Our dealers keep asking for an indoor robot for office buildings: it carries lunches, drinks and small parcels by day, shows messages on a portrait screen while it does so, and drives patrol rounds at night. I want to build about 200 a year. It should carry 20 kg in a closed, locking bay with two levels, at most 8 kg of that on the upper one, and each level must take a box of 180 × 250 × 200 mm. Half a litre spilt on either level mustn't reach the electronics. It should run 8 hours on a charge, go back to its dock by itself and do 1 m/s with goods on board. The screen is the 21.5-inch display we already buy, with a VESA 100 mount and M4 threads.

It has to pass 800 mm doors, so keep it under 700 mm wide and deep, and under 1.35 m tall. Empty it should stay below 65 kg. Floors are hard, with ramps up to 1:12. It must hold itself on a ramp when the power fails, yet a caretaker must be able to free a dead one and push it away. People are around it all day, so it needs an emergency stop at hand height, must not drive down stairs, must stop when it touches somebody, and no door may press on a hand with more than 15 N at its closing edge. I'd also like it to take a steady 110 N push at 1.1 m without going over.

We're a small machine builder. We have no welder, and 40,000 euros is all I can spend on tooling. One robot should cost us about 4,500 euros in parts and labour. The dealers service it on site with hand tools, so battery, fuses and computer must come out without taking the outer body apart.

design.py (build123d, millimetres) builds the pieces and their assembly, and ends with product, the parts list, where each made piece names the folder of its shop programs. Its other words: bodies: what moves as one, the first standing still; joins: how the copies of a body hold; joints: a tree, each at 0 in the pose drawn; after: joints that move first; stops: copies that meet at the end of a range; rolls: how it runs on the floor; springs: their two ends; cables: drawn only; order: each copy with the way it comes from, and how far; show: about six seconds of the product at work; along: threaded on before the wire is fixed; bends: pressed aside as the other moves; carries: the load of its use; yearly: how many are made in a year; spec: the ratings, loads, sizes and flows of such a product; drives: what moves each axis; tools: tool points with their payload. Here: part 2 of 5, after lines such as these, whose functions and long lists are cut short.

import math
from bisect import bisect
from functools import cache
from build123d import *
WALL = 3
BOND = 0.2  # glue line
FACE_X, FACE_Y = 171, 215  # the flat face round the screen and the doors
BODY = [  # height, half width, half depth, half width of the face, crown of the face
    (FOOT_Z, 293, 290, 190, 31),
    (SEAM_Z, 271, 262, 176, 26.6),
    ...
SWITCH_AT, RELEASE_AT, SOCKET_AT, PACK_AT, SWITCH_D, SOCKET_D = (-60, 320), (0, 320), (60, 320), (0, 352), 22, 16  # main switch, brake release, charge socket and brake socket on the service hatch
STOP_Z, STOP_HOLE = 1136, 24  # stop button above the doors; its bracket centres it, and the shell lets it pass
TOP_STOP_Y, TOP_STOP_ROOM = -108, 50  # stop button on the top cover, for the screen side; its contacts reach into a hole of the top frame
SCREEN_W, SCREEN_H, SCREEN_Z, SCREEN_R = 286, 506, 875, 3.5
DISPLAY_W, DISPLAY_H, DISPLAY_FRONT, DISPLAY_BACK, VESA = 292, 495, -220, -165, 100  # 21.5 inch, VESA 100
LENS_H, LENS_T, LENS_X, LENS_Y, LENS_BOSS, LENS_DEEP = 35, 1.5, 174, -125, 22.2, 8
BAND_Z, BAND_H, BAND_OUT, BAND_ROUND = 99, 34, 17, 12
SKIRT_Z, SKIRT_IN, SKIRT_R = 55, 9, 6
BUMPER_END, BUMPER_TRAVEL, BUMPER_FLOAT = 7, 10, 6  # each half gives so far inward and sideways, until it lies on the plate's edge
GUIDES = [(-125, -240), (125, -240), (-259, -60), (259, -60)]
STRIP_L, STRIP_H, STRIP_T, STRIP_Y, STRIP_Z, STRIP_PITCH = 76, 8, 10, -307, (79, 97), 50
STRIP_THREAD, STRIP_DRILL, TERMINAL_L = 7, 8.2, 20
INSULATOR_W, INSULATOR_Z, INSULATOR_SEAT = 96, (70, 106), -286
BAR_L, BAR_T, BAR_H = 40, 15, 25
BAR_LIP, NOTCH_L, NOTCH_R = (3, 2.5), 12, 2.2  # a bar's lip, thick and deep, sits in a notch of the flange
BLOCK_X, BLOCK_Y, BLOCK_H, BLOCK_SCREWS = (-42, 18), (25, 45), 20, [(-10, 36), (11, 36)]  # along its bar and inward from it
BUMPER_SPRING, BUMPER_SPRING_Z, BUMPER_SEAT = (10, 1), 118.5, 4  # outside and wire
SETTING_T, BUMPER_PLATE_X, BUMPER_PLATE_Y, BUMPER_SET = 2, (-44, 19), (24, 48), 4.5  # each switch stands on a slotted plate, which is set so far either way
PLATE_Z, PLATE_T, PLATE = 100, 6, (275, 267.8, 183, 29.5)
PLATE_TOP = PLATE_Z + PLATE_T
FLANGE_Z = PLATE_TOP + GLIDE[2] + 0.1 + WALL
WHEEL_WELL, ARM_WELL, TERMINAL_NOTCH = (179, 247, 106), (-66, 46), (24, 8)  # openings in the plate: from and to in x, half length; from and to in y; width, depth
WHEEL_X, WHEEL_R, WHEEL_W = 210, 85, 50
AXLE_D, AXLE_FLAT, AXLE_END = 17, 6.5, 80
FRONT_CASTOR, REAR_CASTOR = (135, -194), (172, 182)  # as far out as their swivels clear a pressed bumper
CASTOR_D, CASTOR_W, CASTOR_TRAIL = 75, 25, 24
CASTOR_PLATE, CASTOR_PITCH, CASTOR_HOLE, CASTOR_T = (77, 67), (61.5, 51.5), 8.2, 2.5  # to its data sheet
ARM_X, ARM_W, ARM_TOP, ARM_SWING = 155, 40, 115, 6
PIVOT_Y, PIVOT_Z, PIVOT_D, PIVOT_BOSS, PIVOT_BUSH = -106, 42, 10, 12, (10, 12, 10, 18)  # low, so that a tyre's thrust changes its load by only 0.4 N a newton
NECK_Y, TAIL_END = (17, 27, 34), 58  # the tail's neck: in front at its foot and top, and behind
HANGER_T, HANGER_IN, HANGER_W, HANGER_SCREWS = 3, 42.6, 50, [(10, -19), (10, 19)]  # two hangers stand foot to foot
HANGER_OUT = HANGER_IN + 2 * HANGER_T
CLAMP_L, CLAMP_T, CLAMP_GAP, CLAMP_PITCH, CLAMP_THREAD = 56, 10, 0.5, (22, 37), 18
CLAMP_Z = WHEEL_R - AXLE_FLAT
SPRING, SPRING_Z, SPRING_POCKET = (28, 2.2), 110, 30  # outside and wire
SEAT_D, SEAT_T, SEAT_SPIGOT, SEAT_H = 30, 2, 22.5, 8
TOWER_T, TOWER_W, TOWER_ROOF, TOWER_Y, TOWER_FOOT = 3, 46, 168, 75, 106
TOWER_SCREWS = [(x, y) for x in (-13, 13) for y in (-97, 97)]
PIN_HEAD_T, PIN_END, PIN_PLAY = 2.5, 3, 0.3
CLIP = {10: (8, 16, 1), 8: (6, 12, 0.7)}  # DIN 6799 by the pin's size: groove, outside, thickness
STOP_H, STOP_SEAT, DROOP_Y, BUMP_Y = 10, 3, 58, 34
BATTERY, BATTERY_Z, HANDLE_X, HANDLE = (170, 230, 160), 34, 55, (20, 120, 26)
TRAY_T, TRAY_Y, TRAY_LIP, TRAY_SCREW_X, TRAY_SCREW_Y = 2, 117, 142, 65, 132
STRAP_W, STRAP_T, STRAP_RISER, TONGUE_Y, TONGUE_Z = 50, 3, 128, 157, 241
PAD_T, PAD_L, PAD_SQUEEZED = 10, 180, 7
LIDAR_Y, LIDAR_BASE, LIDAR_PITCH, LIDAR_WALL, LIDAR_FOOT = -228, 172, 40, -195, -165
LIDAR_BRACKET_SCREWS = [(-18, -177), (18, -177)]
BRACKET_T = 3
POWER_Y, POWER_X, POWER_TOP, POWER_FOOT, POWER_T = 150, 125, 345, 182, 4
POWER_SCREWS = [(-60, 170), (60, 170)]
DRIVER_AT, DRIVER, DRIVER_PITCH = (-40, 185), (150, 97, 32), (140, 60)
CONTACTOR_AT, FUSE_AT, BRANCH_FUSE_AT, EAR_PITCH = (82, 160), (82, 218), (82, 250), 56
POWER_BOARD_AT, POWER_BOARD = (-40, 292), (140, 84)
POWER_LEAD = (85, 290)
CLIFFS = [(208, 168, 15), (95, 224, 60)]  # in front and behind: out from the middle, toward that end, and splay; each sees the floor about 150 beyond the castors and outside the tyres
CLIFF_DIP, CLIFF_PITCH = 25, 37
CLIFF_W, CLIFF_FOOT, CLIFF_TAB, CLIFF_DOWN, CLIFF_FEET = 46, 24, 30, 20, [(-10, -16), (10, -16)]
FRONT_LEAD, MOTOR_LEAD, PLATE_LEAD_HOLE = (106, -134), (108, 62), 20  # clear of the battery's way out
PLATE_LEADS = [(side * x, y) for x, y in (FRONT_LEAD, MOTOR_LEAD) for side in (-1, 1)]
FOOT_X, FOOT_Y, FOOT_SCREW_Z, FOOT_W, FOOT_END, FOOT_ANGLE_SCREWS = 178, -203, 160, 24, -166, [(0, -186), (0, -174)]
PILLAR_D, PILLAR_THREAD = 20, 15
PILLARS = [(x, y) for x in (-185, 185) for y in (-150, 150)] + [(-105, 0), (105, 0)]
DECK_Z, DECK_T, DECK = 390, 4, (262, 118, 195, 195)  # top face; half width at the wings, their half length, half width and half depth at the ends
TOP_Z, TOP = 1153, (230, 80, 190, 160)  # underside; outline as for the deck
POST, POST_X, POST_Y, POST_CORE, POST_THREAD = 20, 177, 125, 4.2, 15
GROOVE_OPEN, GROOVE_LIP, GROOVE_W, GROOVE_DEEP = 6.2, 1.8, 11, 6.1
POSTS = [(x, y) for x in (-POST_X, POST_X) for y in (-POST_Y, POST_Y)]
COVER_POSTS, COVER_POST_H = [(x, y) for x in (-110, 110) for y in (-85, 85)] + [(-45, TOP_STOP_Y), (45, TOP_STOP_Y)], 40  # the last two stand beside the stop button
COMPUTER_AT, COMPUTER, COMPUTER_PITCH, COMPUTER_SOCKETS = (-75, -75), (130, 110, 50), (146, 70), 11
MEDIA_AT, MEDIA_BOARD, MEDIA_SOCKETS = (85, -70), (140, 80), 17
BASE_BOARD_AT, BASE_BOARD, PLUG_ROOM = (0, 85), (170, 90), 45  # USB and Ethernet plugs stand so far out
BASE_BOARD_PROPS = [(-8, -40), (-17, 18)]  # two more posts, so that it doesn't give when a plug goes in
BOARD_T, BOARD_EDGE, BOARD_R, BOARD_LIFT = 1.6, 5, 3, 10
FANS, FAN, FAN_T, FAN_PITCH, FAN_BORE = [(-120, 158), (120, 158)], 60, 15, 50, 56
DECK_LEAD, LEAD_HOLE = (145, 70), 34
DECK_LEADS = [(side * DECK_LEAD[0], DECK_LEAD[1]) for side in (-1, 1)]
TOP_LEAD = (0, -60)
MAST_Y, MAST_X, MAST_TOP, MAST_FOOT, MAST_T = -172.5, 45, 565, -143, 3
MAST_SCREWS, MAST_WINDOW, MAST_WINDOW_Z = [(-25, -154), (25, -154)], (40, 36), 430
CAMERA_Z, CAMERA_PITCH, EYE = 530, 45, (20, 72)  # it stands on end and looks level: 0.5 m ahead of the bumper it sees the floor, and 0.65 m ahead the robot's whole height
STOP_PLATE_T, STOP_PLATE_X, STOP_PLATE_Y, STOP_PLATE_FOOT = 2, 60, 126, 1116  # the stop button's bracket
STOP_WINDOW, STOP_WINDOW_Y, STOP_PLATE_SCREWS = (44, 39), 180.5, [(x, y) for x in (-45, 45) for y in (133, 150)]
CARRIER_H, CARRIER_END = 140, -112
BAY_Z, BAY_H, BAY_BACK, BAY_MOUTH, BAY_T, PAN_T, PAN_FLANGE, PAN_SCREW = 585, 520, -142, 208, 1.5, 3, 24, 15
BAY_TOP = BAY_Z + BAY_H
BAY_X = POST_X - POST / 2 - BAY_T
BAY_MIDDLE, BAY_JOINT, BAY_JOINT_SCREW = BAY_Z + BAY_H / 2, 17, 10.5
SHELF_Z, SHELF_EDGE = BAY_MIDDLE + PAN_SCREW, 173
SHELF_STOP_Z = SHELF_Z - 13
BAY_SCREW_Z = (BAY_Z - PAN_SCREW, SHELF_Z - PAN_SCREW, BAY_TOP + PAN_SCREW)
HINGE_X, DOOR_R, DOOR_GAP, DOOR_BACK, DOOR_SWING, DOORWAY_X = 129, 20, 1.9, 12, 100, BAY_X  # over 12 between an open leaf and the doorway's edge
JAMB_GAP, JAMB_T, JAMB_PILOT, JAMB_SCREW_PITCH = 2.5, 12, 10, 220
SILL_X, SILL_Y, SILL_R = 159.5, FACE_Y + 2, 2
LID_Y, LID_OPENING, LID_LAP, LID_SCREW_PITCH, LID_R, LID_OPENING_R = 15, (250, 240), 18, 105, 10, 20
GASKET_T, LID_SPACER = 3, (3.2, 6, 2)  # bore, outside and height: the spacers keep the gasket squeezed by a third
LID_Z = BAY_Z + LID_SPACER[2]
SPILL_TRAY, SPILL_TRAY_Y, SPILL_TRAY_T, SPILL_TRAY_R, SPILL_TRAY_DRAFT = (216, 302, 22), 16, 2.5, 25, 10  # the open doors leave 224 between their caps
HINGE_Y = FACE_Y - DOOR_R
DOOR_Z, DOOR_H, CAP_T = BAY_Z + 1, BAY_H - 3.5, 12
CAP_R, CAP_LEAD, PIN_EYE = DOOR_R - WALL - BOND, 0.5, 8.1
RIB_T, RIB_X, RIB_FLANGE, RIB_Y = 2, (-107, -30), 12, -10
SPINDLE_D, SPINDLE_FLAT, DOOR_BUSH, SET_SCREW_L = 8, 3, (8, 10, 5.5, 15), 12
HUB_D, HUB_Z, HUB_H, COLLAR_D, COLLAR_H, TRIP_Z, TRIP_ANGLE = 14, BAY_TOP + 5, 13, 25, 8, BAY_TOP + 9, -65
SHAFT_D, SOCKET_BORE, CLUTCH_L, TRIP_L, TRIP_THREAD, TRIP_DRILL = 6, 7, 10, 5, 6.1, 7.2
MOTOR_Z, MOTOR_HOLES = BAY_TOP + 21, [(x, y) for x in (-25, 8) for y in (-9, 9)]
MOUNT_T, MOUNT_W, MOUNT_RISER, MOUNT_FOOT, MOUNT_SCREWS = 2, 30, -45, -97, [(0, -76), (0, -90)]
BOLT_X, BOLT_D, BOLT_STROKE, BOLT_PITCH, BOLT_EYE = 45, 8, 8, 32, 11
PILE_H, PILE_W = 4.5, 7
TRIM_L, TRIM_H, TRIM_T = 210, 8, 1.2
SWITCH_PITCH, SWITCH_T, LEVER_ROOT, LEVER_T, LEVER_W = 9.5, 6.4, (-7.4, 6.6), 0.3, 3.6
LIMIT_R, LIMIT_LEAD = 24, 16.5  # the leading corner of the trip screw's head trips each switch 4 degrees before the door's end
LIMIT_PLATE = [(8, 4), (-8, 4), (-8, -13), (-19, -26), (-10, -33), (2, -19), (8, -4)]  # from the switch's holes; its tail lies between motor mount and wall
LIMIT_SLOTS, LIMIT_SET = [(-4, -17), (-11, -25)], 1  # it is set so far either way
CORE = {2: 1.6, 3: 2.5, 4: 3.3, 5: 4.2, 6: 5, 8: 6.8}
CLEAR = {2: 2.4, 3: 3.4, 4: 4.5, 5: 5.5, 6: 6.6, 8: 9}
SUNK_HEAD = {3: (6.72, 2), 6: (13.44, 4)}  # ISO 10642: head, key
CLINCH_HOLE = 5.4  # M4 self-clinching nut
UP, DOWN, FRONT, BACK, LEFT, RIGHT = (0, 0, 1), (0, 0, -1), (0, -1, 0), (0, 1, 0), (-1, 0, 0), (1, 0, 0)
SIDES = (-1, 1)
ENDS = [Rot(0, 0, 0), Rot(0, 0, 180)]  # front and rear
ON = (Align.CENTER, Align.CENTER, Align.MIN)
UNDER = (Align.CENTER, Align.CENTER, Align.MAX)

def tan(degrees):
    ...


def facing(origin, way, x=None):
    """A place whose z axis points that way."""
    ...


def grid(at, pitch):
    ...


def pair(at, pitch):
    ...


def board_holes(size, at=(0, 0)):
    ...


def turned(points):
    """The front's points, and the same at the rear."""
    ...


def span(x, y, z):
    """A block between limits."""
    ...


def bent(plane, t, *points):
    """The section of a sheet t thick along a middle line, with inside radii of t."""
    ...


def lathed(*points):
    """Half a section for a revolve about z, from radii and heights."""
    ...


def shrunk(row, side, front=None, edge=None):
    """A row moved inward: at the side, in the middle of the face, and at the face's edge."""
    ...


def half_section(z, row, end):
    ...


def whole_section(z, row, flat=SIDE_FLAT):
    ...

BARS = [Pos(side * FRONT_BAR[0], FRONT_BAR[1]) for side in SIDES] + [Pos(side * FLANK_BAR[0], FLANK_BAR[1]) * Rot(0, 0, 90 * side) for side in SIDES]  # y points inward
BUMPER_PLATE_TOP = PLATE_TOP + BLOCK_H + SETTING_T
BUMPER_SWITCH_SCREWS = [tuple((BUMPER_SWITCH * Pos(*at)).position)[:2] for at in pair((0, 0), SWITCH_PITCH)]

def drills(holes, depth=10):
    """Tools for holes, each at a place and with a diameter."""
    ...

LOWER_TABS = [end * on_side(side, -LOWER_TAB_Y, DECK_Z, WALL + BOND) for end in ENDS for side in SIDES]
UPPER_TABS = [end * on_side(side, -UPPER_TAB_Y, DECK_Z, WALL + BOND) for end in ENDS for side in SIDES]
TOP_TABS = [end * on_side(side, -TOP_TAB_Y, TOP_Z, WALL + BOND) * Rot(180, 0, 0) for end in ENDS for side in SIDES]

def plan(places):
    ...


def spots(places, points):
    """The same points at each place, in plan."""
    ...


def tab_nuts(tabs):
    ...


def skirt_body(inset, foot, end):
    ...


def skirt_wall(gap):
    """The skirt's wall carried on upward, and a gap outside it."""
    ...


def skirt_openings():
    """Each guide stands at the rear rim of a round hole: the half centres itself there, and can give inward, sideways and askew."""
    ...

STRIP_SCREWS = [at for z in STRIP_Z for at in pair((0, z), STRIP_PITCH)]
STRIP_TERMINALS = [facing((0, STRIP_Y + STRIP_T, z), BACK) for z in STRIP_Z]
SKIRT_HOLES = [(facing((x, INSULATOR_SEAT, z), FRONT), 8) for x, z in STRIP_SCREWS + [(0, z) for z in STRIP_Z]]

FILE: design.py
def make_rear_skirt():
    with BuildPart() as skirt:
        add(skirt_body(0, SKIRT_Z, -BUMPER_END))
        add(skirt_body(WALL, SKIRT_Z - 1, 1), mode=Mode.SUBTRACT)
        extrude(skirt_openings(), amount=2 * FLANGE_Z, mode=Mode.SUBTRACT)
    return skirt.part


def make_front_skirt():
    with BuildPart() as skirt:
        add(make_rear_skirt())
        add(drills(SKIRT_HOLES), mode=Mode.SUBTRACT)
    return skirt.part


def band_body():
    steps = [math.radians(a) for a in range(-72, 73, 18)]
    return Solid.make_loft([half_section(BAND_Z + BAND_H / 2 * math.sin(a) / math.sin(steps[-1]), shrunk(BODY[0][1:], BAND_ROUND * (1 - math.cos(a)) - BAND_OUT), -BUMPER_END) for a in steps])


def make_rear_band():
    with BuildPart() as band:
        add(band_body())
        add(skirt_wall(BOND), mode=Mode.SUBTRACT)
    return band.part


def band_notch():
    """Room for the charging strips."""
    with BuildSketch(Plane.XY.offset(INSULATOR_Z[1] + 0.3)) as roof:
        with Locations((0, -285)):
            Rectangle(INSULATOR_W + 0.6, 70)
    return extrude(roof.sketch, 40, DOWN, taper=-3, mode=Mode.PRIVATE)


def make_front_band():
    with BuildPart() as band:
        add(make_rear_band())
        add(band_notch(), mode=Mode.SUBTRACT)
    return band.part


def make_insulator():
    with BuildPart() as insulator:
        add(span((-INSULATOR_W / 2, INSULATOR_W / 2), (STRIP_Y + 1.5, -270), INSULATOR_Z))
        fillet(insulator.edges().filter_by(Axis.Z).group_by(Axis.Y)[0], 5)
        add(skirt_wall(BOND), mode=Mode.SUBTRACT)
        with Locations([(0, STRIP_Y, z) for z in STRIP_Z]):
            Box(STRIP_L + 0.8, 2 * STRIP_T, STRIP_H + 0.6, mode=Mode.SUBTRACT)
        with Locations([facing((x, INSULATOR_SEAT, z), BACK) for x, z in STRIP_SCREWS]):
            Hole(CLEAR[3] / 2 + 0.1)
            Cylinder(4, 20, align=ON, mode=Mode.SUBTRACT)
        with Locations(STRIP_TERMINALS):
            Hole(7 / 2)
    return insulator.part


@cache
def make_charging_strip():
    """Stands on its contact face."""
    with BuildPart() as strip:
        Box(STRIP_L, STRIP_H, STRIP_T, align=ON)
        with Locations((0, 0, STRIP_T)), GridLocations(STRIP_PITCH / 2, 0, 3, 1):  # two screws hold it; the terminal stands between them
            Hole(3 / 2, STRIP_THREAD)
            Hole(CORE[3] / 2, STRIP_DRILL)
    return strip.part


BAR_SEAT, BLOCK_SEAT = facing((0, 0, BUMPER_SPRING_Z), BACK), facing((0, BLOCK_Y[0], BUMPER_SPRING_Z), FRONT)


@cache
def make_bumper_bar():  # two stand in front and one at each flank of a half
    with BuildPart() as bar:
        add(span((-BAR_L / 2, BAR_L / 2), (-BAR_T, 0), (FLANGE_Z, FLANGE_Z + BAR_H)))
        add(span((-BAR_L / 2, BAR_L / 2), (-BAR_LIP[0], 0), (FLANGE_Z - BAR_LIP[1], FLANGE_Z)))
        with Locations(BAR_SEAT):
            Hole(BUMPER_SPRING[0] / 2 + 0.25, BUMPER_SEAT)
    return bar.part


@cache
def make_spring_block():  # faces a bar, with one spring and one switch
    with BuildPart() as block:
        add(span(BLOCK_X, BLOCK_Y, (PLATE_TOP, PLATE_TOP + BLOCK_H)))
        with Locations(BLOCK_SEAT):
            Hole(BUMPER_SPRING[0] / 2 + 0.25, BUMPER_SEAT)
        with Locations([(x, y, PLATE_TOP) for x, y in BLOCK_SCREWS]):
            Hole(CLEAR[4] / 2, 2 * BLOCK_H)
    return block.part


@cache
def make_bumper_setting_plate():  # is pulled back until its switch trips on a 2.5 mm feeler at the bar, and clamped by the block's screws
    with BuildPart() as plate:
        with BuildSketch(Plane.XY.offset(BUMPER_PLATE_TOP)):
            with Locations((sum(BUMPER_PLATE_X) / 2, sum(BUMPER_PLATE_Y) / 2)):
                RectangleRounded(BUMPER_PLATE_X[1] - BUMPER_PLATE_X[0], BUMPER_PLATE_Y[1] - BUMPER_PLATE_Y[0], 2)
            with Locations(BLOCK_SCREWS):
                SlotCenterToCenter(2 * BUMPER_SET, CLEAR[4], rotation=90, mode=Mode.SUBTRACT)
            with Locations(BUMPER_SWITCH_SCREWS):
                Circle(2 / 2, mode=Mode.SUBTRACT)
        extrude(amount=-SETTING_T)
    return plate.part


def coil(size, length):
    with BuildPart() as spring:
        with BuildSketch():
            Circle(size[0] / 2)
            Circle(size[0] / 2 - size[1], mode=Mode.SUBTRACT)
        extrude(amount=length)
    return spring.part


BUMPER_SPRING_L = BLOCK_Y[0] + 2 * BUMPER_SEAT
SPRING_L = TOWER_ROOF - SEAT_T - SPRING_Z


@cache
def make_bumper_spring():
    return coil(BUMPER_SPRING, BUMPER_SPRING_L)


# ======== Chassis

CASTORS = [(side * x, y) for x, y in (FRONT_CASTOR, REAR_CASTOR) for side in SIDES]
CASTOR_SCREWS = [at for castor in CASTORS for at in grid(castor, CASTOR_PITCH[::-1])]
ARMS = [Pos(side * ARM_X, 0, 0) for side in SIDES]
HANGERS = [arm * Pos(0, PIVOT_Y) * end for arm in ARMS for end in ENDS]
TOWER_FEET, HANGER_FEET, DROOP_STOPS = spots(ARMS, TOWER_SCREWS), spots(HANGERS, HANGER_SCREWS), spots(ARMS, [(0, DROOP_Y)])
TRAY_SCREWS = grid((0, 0), (2 * TRAY_SCREW_X, 2 * TRAY_SCREW_Y))
STRAP_SCREWS = pair((0, -TRAY_SCREW_Y), STRAP_W / 2)
STATIONS = [end * at for end in ENDS for at in BARS]
FOOT_ANGLES = [end * Pos(side * FOOT_X, 0) for end in ENDS for side in SIDES]
CLIFF_BRACKETS = [end * Pos(side * x, -y, PLATE_Z) * Rot(0, 0, side * splay) for end, (x, y, splay) in zip(ENDS, CLIFFS) for side in SIDES]
PLATE_THREADS = {4: DROOP_STOPS + LIDAR_BRACKET_SCREWS + spots(FOOT_ANGLES, FOOT_ANGLE_SCREWS) + spots(STATIONS, BLOCK_SCREWS) + spots(CLIFF_BRACKETS, CLIFF_FEET),
                 5: TRAY_SCREWS + STRAP_SCREWS + POWER_SCREWS + TOWER_FEET + HANGER_FEET + turned(GUIDES), 6: CASTOR_SCREWS}


def make_base_plate():
    """Its edge is the bumper's end stop."""
    with BuildPart() as plate:
        with BuildSketch(Plane.XY.offset(PLATE_Z)):
            add(Face(whole_section(0, PLATE)))
            RectangleRounded(BATTERY[0] + 10, 2 * (TRAY_Y + TRAY_T + 3), 4, mode=Mode.SUBTRACT)
            with Locations(pair((0, 0), WHEEL_WELL[0] + WHEEL_WELL[1])):
                RectangleRounded(WHEEL_WELL[1] - WHEEL_WELL[0], 2 * WHEEL_WELL[2], 8, mode=Mode.SUBTRACT)
            with Locations(pair((0, sum(ARM_WELL) / 2), 2 * ARM_X)):
                RectangleRounded(ARM_W + 26, ARM_WELL[1] - ARM_WELL[0], 6, mode=Mode.SUBTRACT)
            with Locations((0, -PLATE[1])):
                RectangleRounded(TERMINAL_NOTCH[0], 2 * TERMINAL_NOTCH[1], 4, mode=Mode.SUBTRACT)
            with Locations(PLATE_LEADS):
                Circle(PLATE_LEAD_HOLE / 2, mode=Mode.SUBTRACT)
            for d, points in PLATE_THREADS.items():
                with Locations(points):
                    Circle(d / 2, mode=Mode.SUBTRACT)
        extrude(amount=PLATE_T)
        with Locations([facing((x, y, PLATE_Z), DOWN) for x, y in PILLARS]):  # flush, as the rear castors lie over two of them
            CounterSinkHole(CLEAR[6] / 2, SUNK_HEAD[6][0] / 2, 2 * PLATE_T, 90)
    return plate.part


def tail_face(y, z, swing):
    """The point over y of the tail's face that lies level at height z when the arm has swung so far."""
    return y, PIVOT_Z + (z - PIVOT_Z) / math.cos(math.radians(swing)) - (y - PIVOT_Y) * tan(swing)


def arm_outline():
    """It rises from the pivot to the axle; its tail reaches over the plate, between the two stops."""
    seat, clamp = CLAMP_Z + CLAMP_GAP, CLAMP_L / 2
    under, over = (PLATE_TOP + STOP_H, -ARM_SWING), (TOWER_ROOF - STOP_H, ARM_SWING)
    hollows = [(-clamp - 14, seat), tail_face(NECK_Y[2], *under), (NECK_Y[0], ARM_TOP)]
    with BuildSketch(Plane.YZ) as outline:
        with BuildSketch() as blank:
            boss = [Vector(PIVOT_Y, PIVOT_Z) + Vector(PIVOT_BOSS, 0).rotate(Axis.Z, angle) for angle in (130, -55)]
            Polygon(*boss, hollows[0], (clamp, seat), (clamp, PLATE_TOP), hollows[1], tail_face(TAIL_END, *under), tail_face(TAIL_END, *over), tail_face(NECK_Y[1], *over),
                    hollows[2], (-clamp, ARM_TOP), align=None)
            for corner in hollows:
                fillet(blank.vertices().sort_by_distance((*corner, 0))[0], 7.5)
        with Locations((PIVOT_Y, PIVOT_Z)):
            Circle(PIVOT_BOSS)
        with Locations((0, WHEEL_R - AXLE_D / 2)):
            SlotCenterToCenter(AXLE_D, AXLE_D, rotation=90, mode=Mode.SUBTRACT)
    return outline.sketch


CLAMP_SCREWS = grid((0, 0), CLAMP_PITCH)


@cache
def make_swing_arm():
    with BuildPart() as arm:
        extrude(arm_outline(), amount=ARM_W / 2, both=True)
        with Locations([facing((side * ARM_W / 2, PIVOT_Y, PIVOT_Z), (side, 0, 0)) for side in SIDES]):
            CounterSinkHole(PIVOT_BUSH[1] / 2, PIVOT_BUSH[1] / 2 + 0.5, ARM_W, 90)
        with Locations((0, 0, ARM_TOP)):
            Hole(SPRING_POCKET / 2, ARM_TOP - SPRING_Z)
        with Locations([(x, y, CLAMP_Z + CLAMP_GAP) for x, y in CLAMP_SCREWS]):
            Hole(8 / 2, CLAMP_THREAD)
            Hole(CORE[8] / 2, CLAMP_THREAD + 4)
    return arm.part


@cache
def make_axle_cap():
    with BuildPart() as cap:
        Box(ARM_W, CLAMP_L, CLAMP_T, align=UNDER)
        with Locations(CLAMP_SCREWS):
            Hole(CLEAR[8] / 2)
    return cap.part


@cache
def make_pivot_hanger():
    """An angle under the plate that carries one end of the arm's pin."""
    foot, leg, shoulder = PLATE_Z - HANGER_T / 2, (HANGER_IN + HANGER_T) / 2, PLATE_Z - 5 * HANGER_T
    with BuildPart() as hanger:
        extrude(bent(Plane.XZ, HANGER_T, (0.5, foot), (leg, foot), (leg, 0)), amount=HANGER_W, both=True)
        with BuildSketch(Plane.YZ):
            right = [Vector(0, PIVOT_Z) + Vector(PIVOT_BOSS, 0).rotate(Axis.Z, -17), Vector(HANGER_W / 2, shoulder), Vector(HANGER_W / 2, PLATE_Z)]
            Polygon(*right, *(Vector(-p.X, p.Y) for p in reversed(right)), align=None)
            with Locations((0, PIVOT_Z)):
                Circle(PIVOT_BOSS)
                Circle(PIVOT_D / 2, mode=Mode.SUBTRACT)
        extrude(amount=HANGER_OUT, both=True, mode=Mode.INTERSECT)
        with Locations([(x, y, foot) for x, y in HANGER_SCREWS]):
            Hole(CLEAR[5] / 2, HANGER_T)
    return hanger.part


@cache
def make_spring_tower():
    """A bridge over the arm: it carries the spring and the upper stop."""
    foot, roof = PLATE_TOP + TOWER_T / 2, TOWER_ROOF + TOWER_T / 2
    with BuildPart() as tower:
        extrude(bent(Plane.YZ, TOWER_T, (-TOWER_FOOT, foot), (-TOWER_Y, foot), (-TOWER_Y, roof), (TOWER_Y, roof), (TOWER_Y, foot), (TOWER_FOOT, foot)), amount=TOWER_W / 2, both=True)
        with Locations([(x, y, PLATE_TOP) for x, y in TOWER_SCREWS]):
            Hole(CLEAR[5] / 2, 2 * TOWER_T)
        for y, d in ((0, 3), (BUMP_Y, CLINCH_HOLE)):
            with Locations((0, y, TOWER_ROOF)):
                Hole(d / 2, 2 * TOWER_T)
    return tower.part


def pin_profile(d, grip):
    """A headed pin with a groove for its clip; the head bears at z = 0."""
    r, head, groove, start = d / 2 - 0.02, d / 2 + 2, CLIP[d][0] / 2, -grip - PIN_PLAY
    stop = start - CLIP[d][2] - 0.05
    return [(0, PIN_HEAD_T), (head, PIN_HEAD_T), (head, 0), (r, 0), (r, start), (groove, start), (groove, stop), (r, stop), (r, stop - PIN_END + 0.8), (r - 0.8, stop - PIN_END), (0, stop - PIN_END)]


@cache
def make_pivot_pin():
    with BuildPart() as pin:
        revolve(lathed(*pin_profile(PIVOT_D, HANGER_OUT)))
    return pin.part


SEAT_PROFILE = [(0, 0), (SEAT_D / 2, 0), (SEAT_D / 2, SEAT_T), (SEAT_SPIGOT / 2, SEAT_T), (SEAT_SPIGOT / 2, SEAT_H - 1), (SEAT_SPIGOT / 2 - 1, SEAT_H), (0, SEAT_H)]


@cache
def make_spring_seat():
    with BuildPart() as seat:
        revolve(lathed(*SEAT_PROFILE))
        Hole(CLEAR[3] / 2)
    return seat.part


@cache
def make_wheel_spring():
    return coil(SPRING, SPRING_L)


def make_battery_tray():
    lip, wall, floor = PLATE_TOP + TRAY_T / 2, TRAY_Y + TRAY_T / 2, BATTERY_Z - TRAY_T / 2
    with BuildPart() as tray:
        extrude(bent(Plane.YZ, TRAY_T, (-TRAY_LIP, lip), (-wall, lip), (-wall, floor), (wall, floor), (wall, lip), (TRAY_LIP, lip)), amount=BATTERY[0] / 2, both=True)
        with Locations([(x, y, PLATE_TOP) for x, y in TRAY_SCREWS + STRAP_SCREWS]):
            Hole(CLEAR[5] / 2, 2 * TRAY_T)
    return tray.part


BATTERY_TOP = BATTERY_Z + BATTERY[2]


def make_battery_strap():
    """Its tongue hooks into the power panel, and two screws hold it down in front."""
    lip, wall, roof = PLATE_TOP + TRAY_T + STRAP_T / 2, TRAY_Y + STRAP_T / 2, BATTERY_TOP + PAD_SQUEEZED + STRAP_T / 2
    with BuildPart() as strap:
        extrude(bent(Plane.YZ, STRAP_T, (-TRAY_LIP, lip), (-wall, lip), (-wall, roof), (STRAP_RISER, roof), (STRAP_RISER, TONGUE_Z), (TONGUE_Y, TONGUE_Z)), amount=STRAP_W / 2, both=True)
        with Locations([(x, y, lip) for x, y in STRAP_SCREWS]):
            Hole(CLEAR[5] / 2, 2 * TRAY_T)
    return strap.part


def make_battery_pad():
    """At its free thickness; the strap squeezes it by 30%."""
    with BuildPart() as pad:
        with BuildSketch():
            RectangleRounded(STRAP_W - 4, PAD_L, 4)
        extrude(amount=PAD_T)
    return pad.part


LIDAR_SCREWS = grid((0, LIDAR_Y), (LIDAR_PITCH, LIDAR_PITCH))


def make_lidar_bracket():
    foot, shelf = PLATE_TOP + BRACKET_T / 2, LIDAR_BASE - BRACKET_T / 2
    with BuildPart() as bracket:
        extrude(bent(Plane.YZ, BRACKET_T, (LIDAR_FOOT, foot), (LIDAR_WALL, foot), (LIDAR_WALL, shelf), (LIDAR_Y - 28, shelf)), amount=30, both=True)
        with Locations([(x, y, foot) for x, y in LIDAR_BRACKET_SCREWS]):
            Hole(CLEAR[4] / 2, BRACKET_T)
        with Locations([(x, y, shelf) for x, y in LIDAR_SCREWS]):
            Hole(CLEAR[3] / 2, BRACKET_T)
    return bracket.part


CLIFF_BEND = Pos(0, 0, -BRACKET_T / 2) * Rot(90 + CLIFF_DIP, 0, 0)  # z points where the sensor looks, and y up the tab
CLIFF_SEAT = CLIFF_BEND * Pos(0, -CLIFF_DOWN, BRACKET_T / 2)


@cache
def make_cliff_bracket():
    """The origin lies under the plate, over the bend; the sensor looks toward -y and down."""
    tip = (CLIFF_BEND * Pos(0, -CLIFF_TAB)).position
    with BuildPart() as bracket:
        extrude(bent(Plane.YZ, BRACKET_T, (-CLIFF_FOOT, -BRACKET_T / 2), (0, -BRACKET_T / 2), (tip.Y, tip.Z)), amount=CLIFF_W / 2, both=True)
        with Locations(CLIFF_FEET):
            Hole(CLEAR[4] / 2, BRACKET_T + 1)
        with Locations([CLIFF_SEAT * Pos(*at) for at in pair((0, 0), CLIFF_PITCH)]):
            Hole(3 / 2, BRACKET_T + 1)
    return bracket.part


def on_power_panel(at, lift=0.0):
    return facing((at[0], POWER_Y + lift, at[1]), BACK, LEFT)


POWER_THREADS = {4: grid(DRIVER_AT, DRIVER_PITCH) + [at for unit in (CONTACTOR_AT, FUSE_AT, BRANCH_FUSE_AT) for at in pair(unit, EAR_PITCH)], 3: board_holes(POWER_BOARD, POWER_BOARD_AT)}


def make_power_panel():
    """Carries fuses, contactor, driver and power board, and spreads the driver's heat."""
    foot, wall = PLATE_TOP + POWER_T / 2, POWER_Y - POWER_T / 2
    with BuildPart() as panel:
        extrude(bent(Plane.YZ, POWER_T, (POWER_FOOT, foot), (wall, foot), (wall, POWER_TOP)), amount=POWER_X, both=True)
        with Locations([(x, y, foot) for x, y in POWER_SCREWS]):
            Hole(CLEAR[5] / 2, POWER_T)
        add(drills([(on_power_panel(at), d) for d, points in POWER_THREADS.items() for at in points]), mode=Mode.SUBTRACT)
        add(drills([(on_power_panel(POWER_LEAD), LEAD_HOLE)]), mode=Mode.SUBTRACT)
        with Locations((0, wall, TONGUE_Z + STRAP_T / 2)):  # takes the battery strap's tongue
            Box(STRAP_W + 2, 2 * POWER_T, STRAP_T + 2, align=UNDER, mode=Mode.SUBTRACT)
    return panel.part


PILLAR_L = DECK_Z - DECK_T - PLATE_TOP


@cache
def make_pillar():
    with BuildPart() as pillar:
        Cylinder(PILLAR_D / 2, PILLAR_L, align=ON)
        with Locations((0, 0, 0), (0, 0, PILLAR_L)):
            Hole(6 / 2, PILLAR_THREAD)
            Hole(CORE[6] / 2, PILLAR_THREAD + 4)
    return pillar.part


# ======== Frame


def winged(size):
    wing_x, wing_y, end_x, end_y = size
    right = [(end_x, -end_y), (wing_x, -wing_y), (wing_x, wing_y), (end_x, end_y)]
    with BuildSketch() as outline:
        Polygon(*turned(right), align=None)
        fillet(outline.vertices(), 15)
    return outline.sketch


FAN_SCREWS = [at for fan in FANS for at in grid(fan, (FAN_PITCH, FAN_PITCH))]
DECK_BOARD_POSTS = board_holes(BASE_BOARD, BASE_BOARD_AT) + spots([Pos(*BASE_BOARD_AT)], BASE_BOARD_PROPS) + board_holes(MEDIA_BOARD, MEDIA_AT)
DECK_THREADS = {3: DECK_BOARD_POSTS, 4: grid(COMPUTER_AT, COMPUTER_PITCH) + FAN_SCREWS + MAST_SCREWS}
TOP_THREADS = {4: COVER_POSTS + STOP_PLATE_SCREWS}


def frame_plate(size, z, holes):
    with BuildPart() as plate:
        with BuildSketch(Plane.XY.offset(z)):
            add(winged(size))
            for d, points in holes:
                with Locations(points):
                    Circle(d / 2, mode=Mode.SUBTRACT)
        extrude(amount=DECK_T)
    return plate.part


def make_deck():
    return frame_plate(DECK, DECK_Z - DECK_T, [*DECK_THREADS.items(), (CLEAR[6], PILLARS), (CLEAR[5], POSTS), (FAN_BORE, FANS), (LEAD_HOLE, DECK_LEADS),
                                                (CLEAR[5], plan(tab_nuts(LOWER_TABS + UPPER_TABS)))])


def make_top_frame():
    return frame_plate(TOP, TOP_Z, [*TOP_THREADS.items(), (CLEAR[5], POSTS), (CLEAR[5], plan(tab_nuts(TOP_TABS))), (LEAD_HOLE, [TOP_LEAD]), (90, [(0, 80)]), (TOP_STOP_ROOM, [(0, TOP_STOP_Y)])])


def post_section():
    """20 x 20 profile with four grooves for slot 6 nuts."""
    face, lip, floor = POST / 2, POST / 2 - GROOVE_LIP, POST / 2 - GROOVE_DEEP
    half = [(face + 1, GROOVE_OPEN / 2), (lip, GROOVE_OPEN / 2), (lip, GROOVE_W / 2), (GROOVE_W / 2 + 1.1, GROOVE_W / 2), (floor, floor - 1.1)]
    with BuildSketch() as section:
        RectangleRounded(POST, POST, 1)
        with PolarLocations(0, 4):
            Polygon(*half, *((x, -y) for x, y in reversed(half)), align=None, mode=Mode.SUBTRACT)
        Circle(POST_CORE / 2, mode=Mode.SUBTRACT)
    return section.sketch


POST_L = TOP_Z - DECK_Z


@cache
def make_post():
    with BuildPart() as post:
        extrude(post_section(), amount=POST_L)
        with Locations((0, 0, 0), (0, 0, POST_L)):
            Hole(5 / 2, POST_THREAD)
    return post.part


def on_mast(z):
    return facing((0, MAST_Y - MAST_T / 2, z), FRONT)


CAMERA_SEAT = on_mast(CAMERA_Z) * Rot(0, 0, 90)  # z points where the camera looks, and x upward


def make_camera_bracket():
    """Holds the depth camera on end behind the red window; the docking sensor's lead passes through its window."""
    foot = DECK_Z + MAST_T / 2
    with BuildPart() as bracket:
        extrude(bent(Plane.YZ, MAST_T, (MAST_FOOT, foot), (MAST_Y, foot), (MAST_Y, MAST_TOP)), amount=MAST_X, both=True)
        with Locations([(x, y, foot) for x, y in MAST_SCREWS]):
            Hole(CLEAR[4] / 2, MAST_T)
        add(drills([(CAMERA_SEAT * Pos(*at), CLEAR[3]) for at in pair((0, 0), CAMERA_PITCH)]), mode=Mode.SUBTRACT)
        with BuildSketch(Plane(on_mast(MAST_WINDOW_Z))):
            RectangleRounded(*MAST_WINDOW, 12)
        extrude(amount=-MAST_T, mode=Mode.SUBTRACT)
    return bracket.part


def make_stop_bracket():
    """Takes a blow on the stop button into the top frame, and holds the shell's strip over the doors; nut and contacts go in through its window."""
    leg, face = TOP_Z + DECK_T + STOP_PLATE_T / 2, FACE_Y - WALL - STOP_PLATE_T / 2
    with BuildPart() as bracket:
        extrude(bent(Plane.YZ, STOP_PLATE_T, (STOP_PLATE_Y, leg), (face, leg), (face, STOP_PLATE_FOOT)), amount=STOP_PLATE_X, both=True)
        with Locations([(x, y, leg) for x, y in STOP_PLATE_SCREWS]):
            Hole(CLEAR[4] / 2, STOP_PLATE_T)
        with Locations(facing((0, face, STOP_Z), BACK)):  # IEC 60947-5-1, 22.3
            Hole(SWITCH_D / 2 + 0.15, STOP_PLATE_T)
        with BuildSketch(Plane.XY.offset(leg)):
            with Locations((0, STOP_WINDOW_Y)):
                RectangleRounded(*STOP_WINDOW, 3)
        extrude(amount=STOP_PLATE_T, both=True, mode=Mode.SUBTRACT)
    return bracket.part


VESA_SCREWS = grid((0, SCREEN_Z), (VESA, VESA))
CARRIER_SEATS = [facing((side * (POST_X + POST / 2), -POST_Y, SCREEN_Z + s * VESA / 2), (side, 0, 0), UP) for side in SIDES for s in SIDES]
BAY_SEATS = [facing((side * (POST_X - POST / 2), y, z), (-side, 0, 0), UP) for z in BAY_SCREW_Z for side in SIDES for y in (-POST_Y, POST_Y)]


def make_display_carrier():
    leg, web = POST_X + POST / 2 + BRACKET_T / 2, DISPLAY_BACK + BRACKET_T / 2
    with BuildPart() as carrier:
        extrude(bent(Plane.XY.offset(SCREEN_Z), BRACKET_T, (-leg, CARRIER_END), (-leg, web), (leg, web), (leg, CARRIER_END)), amount=CARRIER_H / 2, both=True)
        add(drills([(facing((x, web, z), BACK), CLEAR[4]) for x, z in VESA_SCREWS] + [(at, CLEAR[5]) for at in CARRIER_SEATS]), mode=Mode.SUBTRACT)
    return carrier.part


# ======== Goods bay and doors

HINGES = pair((0, HINGE_Y), 2 * HINGE_X)
BOLTS = pair((0, HINGE_Y), 2 * BOLT_X)
BOLT_SCREWS = [at for bolt in BOLTS for at in pair(bolt, BOLT_PITCH)]
MOUNT_FEET = [(hx + x, hy + y) for hx, hy in HINGES for x, y in MOUNT_SCREWS]
CEILING_TOP = BAY_TOP + PAN_T

def limit_switch(side, opened):
    """A switch whose lever the trip screw rides onto as the door shuts, or as it reaches its open end."""
    angle = -90 + side * (TRIP_ANGLE + 90 + (-DOOR_SWING - LIMIT_LEAD if opened else LIMIT_LEAD))
    hand = side * (-1 if opened else 1)
    return Pos(side * HINGE_X, HINGE_Y, CEILING_TOP + SETTING_T + SWITCH_T / 2) * Rot(0, 0, angle) * facing((LIMIT_R, 0, 0), (0, 0, hand), (0, hand, 0)) * Pos(-3, 0, 0)


LIMIT_SWITCHES = [limit_switch(side, opened) for side in SIDES for opened in (0, 1)]
LIMIT_SCREWS = plan([at * Pos(x, y) for at in LIMIT_SWITCHES for x, y in pair((0, 0), SWITCH_PITCH)])
LIMIT_PLATE_SCREWS = spots(LIMIT_SWITCHES, LIMIT_SLOTS)
CEILING_THREADS = {3: BOLT_SCREWS + MOUNT_FEET + LIMIT_PLATE_SCREWS}


JOINT_SEATS = [facing((BAY_T, BAY_BACK - BAY_JOINT_SCREW, BAY_MIDDLE + k * 220), RIGHT) for k in (-1, 0, 1)]
JAMB_SEATS = [facing((BAY_X, HINGE_Y - JAMB_T / 2, BAY_MIDDLE + k * JAMB_SCREW_PITCH), RIGHT) for k in (-1, 0, 1)]
LID = [side + 2 * LID_LAP for side in LID_OPENING]
LID_SCREWS = [at for k in (-1, 0, 1) for at in pair((0, LID_Y + k * LID_SCREW_PITCH), LID_OPENING[0] + LID_LAP)] + [(0, LID_Y + s * (LID_OPENING[1] + LID_LAP) / 2) for s in SIDES]


@cache
def make_bay_wall():
    """One side and half the back; the other half is the same piece upside down."""
    side, back, joint = BAY_X + BAY_T / 2, BAY_BACK + BAY_T / 2, BAY_T / 2
    with BuildPart() as wall:
        extrude(bent(Plane.XY.offset(BAY_MIDDLE), BAY_T, (joint, BAY_BACK - BAY_JOINT), (joint, back), (side, back), (side, BAY_MOUTH)), amount=BAY_H / 2 + PAN_FLANGE, both=True)
        add(drills([(at, CLEAR[5]) for at in BAY_SEATS] + [(at, CLEAR[4]) for at in JOINT_SEATS] + [(at, CLEAR[3]) for at in JAMB_SEATS]), mode=Mode.SUBTRACT)
    return wall.part


def pan(z, way, t, mouth):
    """A level sheet whose face at z looks into the bay, with side flanges turned that way."""
    side, level, tip = BAY_X - t / 2, z + way * t / 2, z + way * PAN_FLANGE
    with BuildPart() as sheet:
        extrude(bent(Plane.XZ.offset(-mouth), t, (-side, tip), (-side, level), (side, level), (side, tip)), amount=mouth - BAY_BACK - 4, dir=FRONT)
        add(drills([(at, CLEAR[5]) for at in BAY_SEATS]), mode=Mode.SUBTRACT)
    return sheet.part


def make_bay_floor():
    """Its sill runs out through the doorway, and its opening is the way to computer, boards and fans."""
    with BuildPart() as floor:
        add(pan(BAY_Z, -1, PAN_T, BAY_MOUTH))
        add(span((-SILL_X, SILL_X), (BAY_MOUTH, SILL_Y), (BAY_Z - PAN_T, BAY_Z)))
        fillet(floor.edges().filter_by(Axis.Z).group_by(Axis.Y)[-1], SILL_R)
        with BuildSketch(Plane.XY.offset(BAY_Z)):
            with Locations((0, LID_Y)):
                RectangleRounded(*LID_OPENING, LID_OPENING_R)
        extrude(amount=-PAN_T, mode=Mode.SUBTRACT)
        for d, points in ((DOOR_BUSH[1], HINGES), (3, LID_SCREWS)):
            with Locations([(x, y, BAY_Z) for x, y in points]):
                Hole(d / 2, 2 * PAN_T)
    return floor.part


def make_floor_lid():
    with BuildPart() as lid:
        with BuildSketch(Plane.XY.offset(LID_Z)):
            with Locations((0, LID_Y)):
                RectangleRounded(*LID, LID_R)
        extrude(amount=PAN_T)
        with Locations([(x, y, LID_Z + PAN_T) for x, y in LID_SCREWS]):
            CounterSinkHole(CLEAR[3] / 2, SUNK_HEAD[3][0] / 2, PAN_T, 90)
    return lid.part


def make_lid_gasket():
    """Closed-cell foam, at its free thickness; it keeps what misses the tray from the electronics."""
    with BuildPart() as gasket:
        with BuildSketch(Plane.XY.offset(LID_Z)):
            with Locations((0, LID_Y)):
                RectangleRounded(*LID, LID_R)
                RectangleRounded(*LID_OPENING, LID_OPENING_R, mode=Mode.SUBTRACT)
            with Locations(LID_SCREWS):
                Circle(LID_SPACER[1] / 2, mode=Mode.SUBTRACT)
        extrude(amount=-GASKET_T)
    return gasket.part


def tray_body(inset, deep):
    """A spill tray's outside, or so far inside it, from its bottom at z = 0 downward."""
    shrink = SPILL_TRAY[2] * tan(SPILL_TRAY_DRAFT) + inset * tan(45 - SPILL_TRAY_DRAFT / 2)
    with BuildPart() as body:
        with BuildSketch(Plane.XY.offset(-inset)):
            RectangleRounded(SPILL_TRAY[0] - 2 * shrink, SPILL_TRAY[1] - 2 * shrink, SPILL_TRAY_R - shrink)
        extrude(amount=inset - deep, taper=-SPILL_TRAY_DRAFT)
        fillet(body.edges().group_by(Axis.Z)[-1], 3 * SPILL_TRAY_T - inset)
    return body.part


@cache
def make_spill_tray():
    """Lies upside down. It holds a litre, and slides out level between the open doors."""
    with BuildPart() as tray:
        add(tray_body(0, SPILL_TRAY[2]))
        add(tray_body(SPILL_TRAY_T, SPILL_TRAY[2] + 1), mode=Mode.SUBTRACT)
    return tray.part


JAMB_W = BAY_X - HINGE_X - DOOR_R - JAMB_GAP


@cache
def make_door_jamb():
    """Stands beside a leaf's rolled edge: the gap there is too narrow for a finger, and stays the same as the door turns."""
    with BuildPart() as jamb:
        add(span((BAY_X - JAMB_W, BAY_X), (HINGE_Y - JAMB_T, HINGE_Y), (BAY_Z + 1, BAY_TOP - 1)))
        with Locations(JAMB_SEATS):
            Hole(2.3 / 2, JAMB_PILOT)
    return jamb.part


def make_bay_ceiling():
    with BuildPart() as ceiling:
        add(pan(BAY_TOP, 1, PAN_T, BAY_MOUTH))
        for d, points in [*CEILING_THREADS.items(), (DOOR_BUSH[1], HINGES), (BOLT_D + 1, BOLTS)]:
            with Locations([(x, y, BAY_TOP) for x, y in points]):
                Hole(d / 2, 2 * PAN_T)
    return ceiling.part


def make_shelf():
    level, edge, start = SHELF_Z - BAY_T / 2, SHELF_EDGE - BAY_T / 2, SHELF_EDGE - 2 * BAY_T - 2
    with BuildPart() as shelf:
        add(pan(SHELF_Z, -1, BAY_T, start))
        extrude(bent(Plane.YZ, BAY_T, (start - 5, level), (edge, level), (edge, SHELF_Z - PAN_FLANGE)), amount=BAY_X - 6, both=True)
        add(drills([(facing((0, SHELF_EDGE, SHELF_STOP_Z), BACK), CLINCH_HOLE)]), mode=Mode.SUBTRACT)
    return shelf.part


LEAF_EDGE = DOOR_GAP - HINGE_X


@cache
def make_door_leaf():
    """Stands on its hinge axis: rolled round that, and turned in at the meeting edge."""
    with BuildPart() as leaf:
        with BuildSketch() as section:
            for inset, mode in ((0, Mode.ADD), (WALL, Mode.SUBTRACT)):
                with BuildSketch(mode=mode) as layer:
                    Polygon((LEAF_EDGE + inset, -DOOR_BACK), (DOOR_R - inset, -DOOR_BACK), (DOOR_R - inset, DOOR_R - inset), (LEAF_EDGE + inset, DOOR_R - inset), align=None)
                    fillet(layer.vertices().group_by(Axis.Y)[-1].sort_by(Axis.X)[-1], DOOR_R - inset)
                    fillet(layer.vertices().group_by(Axis.Y)[-1].sort_by(Axis.X)[0], 2 * WALL - inset)
            with Locations((0, -3)):
                Rectangle(2 * DOOR_R, DOOR_R, align=(Align.MIN, Align.MAX), mode=Mode.SUBTRACT)
        extrude(amount=DOOR_H / 2, both=True)
    return leaf.part


@cache
def make_door_rib():
    """A hat section between the caps: it closes the leaf to a box, so that the leaf doesn't twist."""
    flange, (start, stop) = DOOR_R - WALL - RIB_T / 2, RIB_X
    with BuildPart() as rib:
        section = bent(Plane.XY, RIB_T, (start - RIB_FLANGE, flange), (start, flange), (start, RIB_Y), (stop, RIB_Y), (stop, flange), (stop + RIB_FLANGE, flange))
        extrude(section, amount=DOOR_H / 2 - CAP_T - BOND, both=True)
    return rib.part


def make_pile_strip():
    with BuildPart() as strip:
        Box(DOOR_H, PILE_W, PILE_H, align=ON)
    return strip.part


def cap_outline():
    with BuildSketch() as outline:
        with Locations((LEAF_EDGE + WALL + BOND, 0)):
            Rectangle(-LEAF_EDGE - WALL - BOND, 2 * CAP_R, align=(Align.MIN, Align.CENTER))
        fillet(outline.vertices().group_by(Axis.X)[0], WALL)
        Circle(CAP_R)
    return outline.sketch


SET_SCREW_WAY = Rot(0, 0, TRIP_ANGLE) * facing((0, 0, 0), RIGHT)


@cache
def make_top_cap():
    """Takes the spindle's torque by a set screw, and the lock's bolt."""
    with BuildPart() as cap:
        extrude(cap_outline(), amount=CAP_T / 2, both=True)
        Hole(SPINDLE_D / 2)
        with Locations((BOLT_X - HINGE_X, 0)):
            Hole(BOLT_EYE / 2)
        chamfer([edge for face in cap.faces().filter_by(Axis.Z) for wire in face.inner_wires() for edge in wire.edges()], CAP_LEAD)
        with Locations(SET_SCREW_WAY):
            Cylinder(5 / 2, DOOR_R, align=ON, mode=Mode.SUBTRACT)
    return cap.part


@cache
def make_bottom_cap():
    with BuildPart() as cap:
        extrude(cap_outline(), amount=CAP_T / 2, both=True)
        Hole(PIN_EYE / 2)
    return cap.part


CAP_Z = (DOOR_Z + CAP_T / 2, DOOR_Z + DOOR_H - CAP_T / 2)
HINGE_PIN_Z = DOOR_Z - DOOR_BUSH[2] - PIN_PLAY
HINGE_GRIP = DOOR_Z + CAP_T - HINGE_PIN_Z
SPINDLE_R, SPINDLE_TIP, SOCKET_DEEP = SPINDLE_D / 2 - 0.02, CAP_Z[1] - CAP_T / 2 - HUB_Z, 11.3
SPINDLE_PROFILE = [(0, HUB_H), (HUB_D / 2, HUB_H), (HUB_D / 2, COLLAR_H), (COLLAR_D / 2, COLLAR_H), (COLLAR_D / 2, 0), (SPINDLE_R, 0), (SPINDLE_R, SPINDLE_TIP + 0.6), (SPINDLE_R - 0.6, SPINDLE_TIP), (0, SPINDLE_TIP)]


@cache
def make_hinge_pin():
    with BuildPart() as pin:
        revolve(lathed(*pin_profile(SPINDLE_D, HINGE_GRIP)))
    return pin.part


@cache
def make_spindle():
    """The motor's round shaft enters the hub from above, in a tolerance ring; the flat and the trip screw lie toward +x."""
    with BuildPart() as spindle:
        revolve(lathed(*SPINDLE_PROFILE))
        with Locations((0, 0, HUB_H)):
            CounterSinkHole(SOCKET_BORE / 2, SOCKET_BORE / 2 + 0.4, SOCKET_DEEP, 90)
        add(span((SPINDLE_FLAT, HUB_D), (-HUB_D, HUB_D), (SPINDLE_TIP, SPINDLE_TIP + CAP_T + 0.5)), mode=Mode.SUBTRACT)
        with Locations(facing((COLLAR_D / 2, 0, TRIP_Z - HUB_Z), RIGHT)):  # blind, so that the ring's seat stays whole
            Cylinder(4 / 2, 2 * TRIP_THREAD, mode=Mode.SUBTRACT)
            Cylinder(CORE[4] / 2, TRIP_DRILL, align=UNDER, mode=Mode.SUBTRACT)
    return spindle.part


@cache
def make_tolerance_ring():
    return ring(SHAFT_D / 2 - 0.015, SOCKET_BORE / 2 + 0.015, -CLUTCH_L, 0)


@cache
def make_edge_trim():
    """Straddles the top edges of wall and ceiling, where cables cross them."""
    grip = BAY_T + PAN_T
    with BuildPart() as trim:
        with Locations((0, 0, TRIM_T)):
            Box(grip + 2 * TRIM_T, TRIM_L, TRIM_H, align=UNDER)
        fillet(trim.edges().filter_by(Axis.Y).group_by(Axis.Z)[-1], TRIM_T)
        Box(grip, TRIM_L, TRIM_H, align=UNDER, mode=Mode.SUBTRACT)
    return trim.part


@cache
def make_limit_setting_plate():
    """Carries a limit switch on either face. With the door at that end, it is slid in until the switch clicks, and 0.25 further."""
    with BuildPart() as plate:
        with BuildSketch() as outline:
            Polygon(*LIMIT_PLATE, align=None)
            fillet(outline.vertices(), 2)
            with Locations(LIMIT_SLOTS):
                SlotCenterToCenter(2 * LIMIT_SET, CLEAR[3], rotation=90, mode=Mode.SUBTRACT)
            with Locations(pair((0, 0), SWITCH_PITCH)):
                Circle(2 / 2, mode=Mode.SUBTRACT)
        extrude(amount=SETTING_T / 2, both=True)
    return plate.part


@cache
def make_motor_mount():
    """The origin lies on the hinge axis, on the ceiling."""
    foot, top = MOUNT_T / 2, MOTOR_Z - CEILING_TOP - MOUNT_T / 2
    with BuildPart() as mount:
        extrude(bent(Plane.YZ, MOUNT_T, (MOUNT_FOOT, foot), (MOUNT_RISER, foot), (MOUNT_RISER, top), (13, top)), amount=MOUNT_W / 2, both=True)
        Hole(11 / 2)
        with Locations(MOUNT_SCREWS + [(y, x) for x, y in MOTOR_HOLES]):
            Hole(CLEAR[3] / 2)
    return mount.part


# ======== Circuit boards


def bare_board(size, props=()):
    with BuildPart() as board:
        with BuildSketch():
            RectangleRounded(*size, BOARD_R)
            with Locations(*board_holes(size), *props):
                Circle(3.2 / 2, mode=Mode.SUBTRACT)
        extrude(amount=BOARD_T)
    return board.part


def make_power_board():
    return bare_board(POWER_BOARD)


def make_base_board():
    return bare_board(BASE_BOARD, BASE_BOARD_PROPS)


@cache
def make_light_board():
    with BuildPart() as board:
        Cylinder(LENS_BOSS / 2, BOARD_T, align=ON)
    return board.part


# ======== Bought units

HUB_BEARING, HUB_BEARING_Z, HUB_RIM, HUB_GAP, HUB_STACK = (17, 35, 10), (-22, 9), 70, 59.5, 26  # 6003-2RS


def ring(inside, outside, z0, z1):
    with BuildPart() as part:
        revolve(lathed((inside, z0), (outside, z0), (outside, z1), (inside, z1)))
    return part.part


@cache
def make_hub_axle():
    """z points outward from the middle of the wheel; the flat lies toward +x."""
    r, inner, outer = AXLE_D / 2, HUB_BEARING_Z[0] + HUB_BEARING[2], HUB_BEARING_Z[1]
    with BuildPart() as axle:
        revolve(lathed((4, -AXLE_END), (r, -AXLE_END), (r, inner), (11, inner), (11, outer), (r, outer), (r, outer + HUB_BEARING[2]), (0, outer + HUB_BEARING[2]), (0, 0), (4, 0)))
        add(span((AXLE_FLAT, r + 1), (-r, r), (-AXLE_END, -33)), mode=Mode.SUBTRACT)
    return axle.part


@cache
def make_hub_stator():
    with BuildPart() as stator:
        revolve(lathed((11, -9), (36, -9), (36, -HUB_STACK / 2), (HUB_GAP, -HUB_STACK / 2), (HUB_GAP, HUB_STACK / 2), (36, HUB_STACK / 2), (36, -3), (16, -3), (16, 6), (11, 6)))
        with PolarLocations(HUB_GAP - 7, 27):
            Box(16, 5, HUB_STACK, mode=Mode.SUBTRACT)
    return stator.part


@cache
def make_hub_winding():
    with BuildPart() as winding:
        for side in SIDES:
            add(ring(44, 56, *sorted((side * HUB_STACK / 2, side * (HUB_STACK / 2 + 4)))))
        with PolarLocations(50.5, 27):
            Box(10, 4.6, HUB_STACK)
    return winding.part


@cache
def make_hub_brake():
    return ring(23, 35.5, -3, 15.8)


@cache
def make_hub_lining():
    return ring(25, 35.5, 16, 18.5)


@cache
def make_hub_magnets():
    return ring(HUB_GAP + 0.6, 63, -HUB_STACK / 2, HUB_STACK / 2)


@cache
def make_hub_rotor():
    seat = HUB_BEARING[1] / 2
    with BuildPart() as rotor:
        revolve(lathed((63, -18), (HUB_RIM, -18), (HUB_RIM, 22), (30, 22), (26, 24), (0, 24), (0, 20), (seat - 2, 20), (seat - 2, 19), (seat, 19), (seat, 9), (22, 9), (22, 18.5), (63, 18.5)))
    return rotor.part


@cache
def make_hub_cover():
    seat = HUB_BEARING[1] / 2
    with BuildPart() as cover:
        revolve(lathed((seat, -28), (22, -28), (24, -22), (HUB_RIM, -22), (HUB_RIM, -18), (22, -18), (22, -12), (seat, -12)))
    return cover.part


@cache
def make_hub_inner_ring():
    return ring(HUB_BEARING[0] / 2, 11.4, 0, HUB_BEARING[2])


@cache
def make_hub_outer_ring():
    return ring(11.45, HUB_BEARING[1] / 2, 0, HUB_BEARING[2])


@cache
def make_hub_seal():
    return ring(AXLE_D / 2 + 0.02, HUB_BEARING[1] / 2, -28, -23)


@cache
def make_encoder_ring():
    return ring(22, 28, -15, -12)


@cache
def make_encoder_board():
    return ring(18, 34, -10.6, -9)


@cache
def make_tyre():
    with BuildPart() as tyre:
        add(ring(HUB_RIM, WHEEL_R, -WHEEL_W / 2, WHEEL_W / 2))
        fillet(tyre.edges().filter_by(GeomType.CIRCLE).group_by(SortBy.RADIUS)[-1], 8)
        for z in (-8, 8):
            add(ring(WHEEL_R - 2, WHEEL_R + 1, z - 1.5, z + 1.5), mode=Mode.SUBTRACT)
    return tyre.part


CASTOR_AXLE = (-CASTOR_TRAIL, 0, CASTOR_D / 2 - PLATE_Z)


@cache
def make_castor_plate():
    with BuildPart() as plate:
        with BuildSketch():
            RectangleRounded(*CASTOR_PLATE, 6)
            with GridLocations(*CASTOR_PITCH, 2, 2):
                Circle(CASTOR_HOLE / 2, mode=Mode.SUBTRACT)
        extrude(amount=-CASTOR_T)
        revolve(lathed((0, -CASTOR_T), (18, -CASTOR_T), (23, -7), (5, -7), (5, -14.2), (7.5, -14.2), (5, -16.5), (0, -16.5)))  # upper race and king pin
    return plate.part


@cache
def make_castor_fork():
    with BuildPart() as fork:
        extrude(bent(Plane.YZ, 2.5, (-17.25, -PLATE_Z), (-17.25, -12.75), (17.25, -12.75), (17.25, -PLATE_Z)), amount=CASTOR_D, both=True)
        with BuildSketch(Plane.XZ):
            with Locations((CASTOR_AXLE[0], CASTOR_AXLE[2])):
                Circle(10)
            with Locations((0, -16)):
                Rectangle(50, 9)
            make_hull()
        extrude(amount=CASTOR_D, both=True, mode=Mode.INTERSECT)
        revolve(lathed((0, -11.5), (25, -11.5), (23, -7.05), (0, -7.05)))  # lower race
        Hole(5.1)
        with Locations(facing(CASTOR_AXLE, BACK)):
            Cylinder(4, 37)
        for side in SIDES:
            with BuildSketch(Plane(facing(CASTOR_AXLE, (0, side, 0))).offset(18.5)):
                RegularPolygon(6.5, 6, major_radius=False)
            extrude(amount=4)
    return fork.part
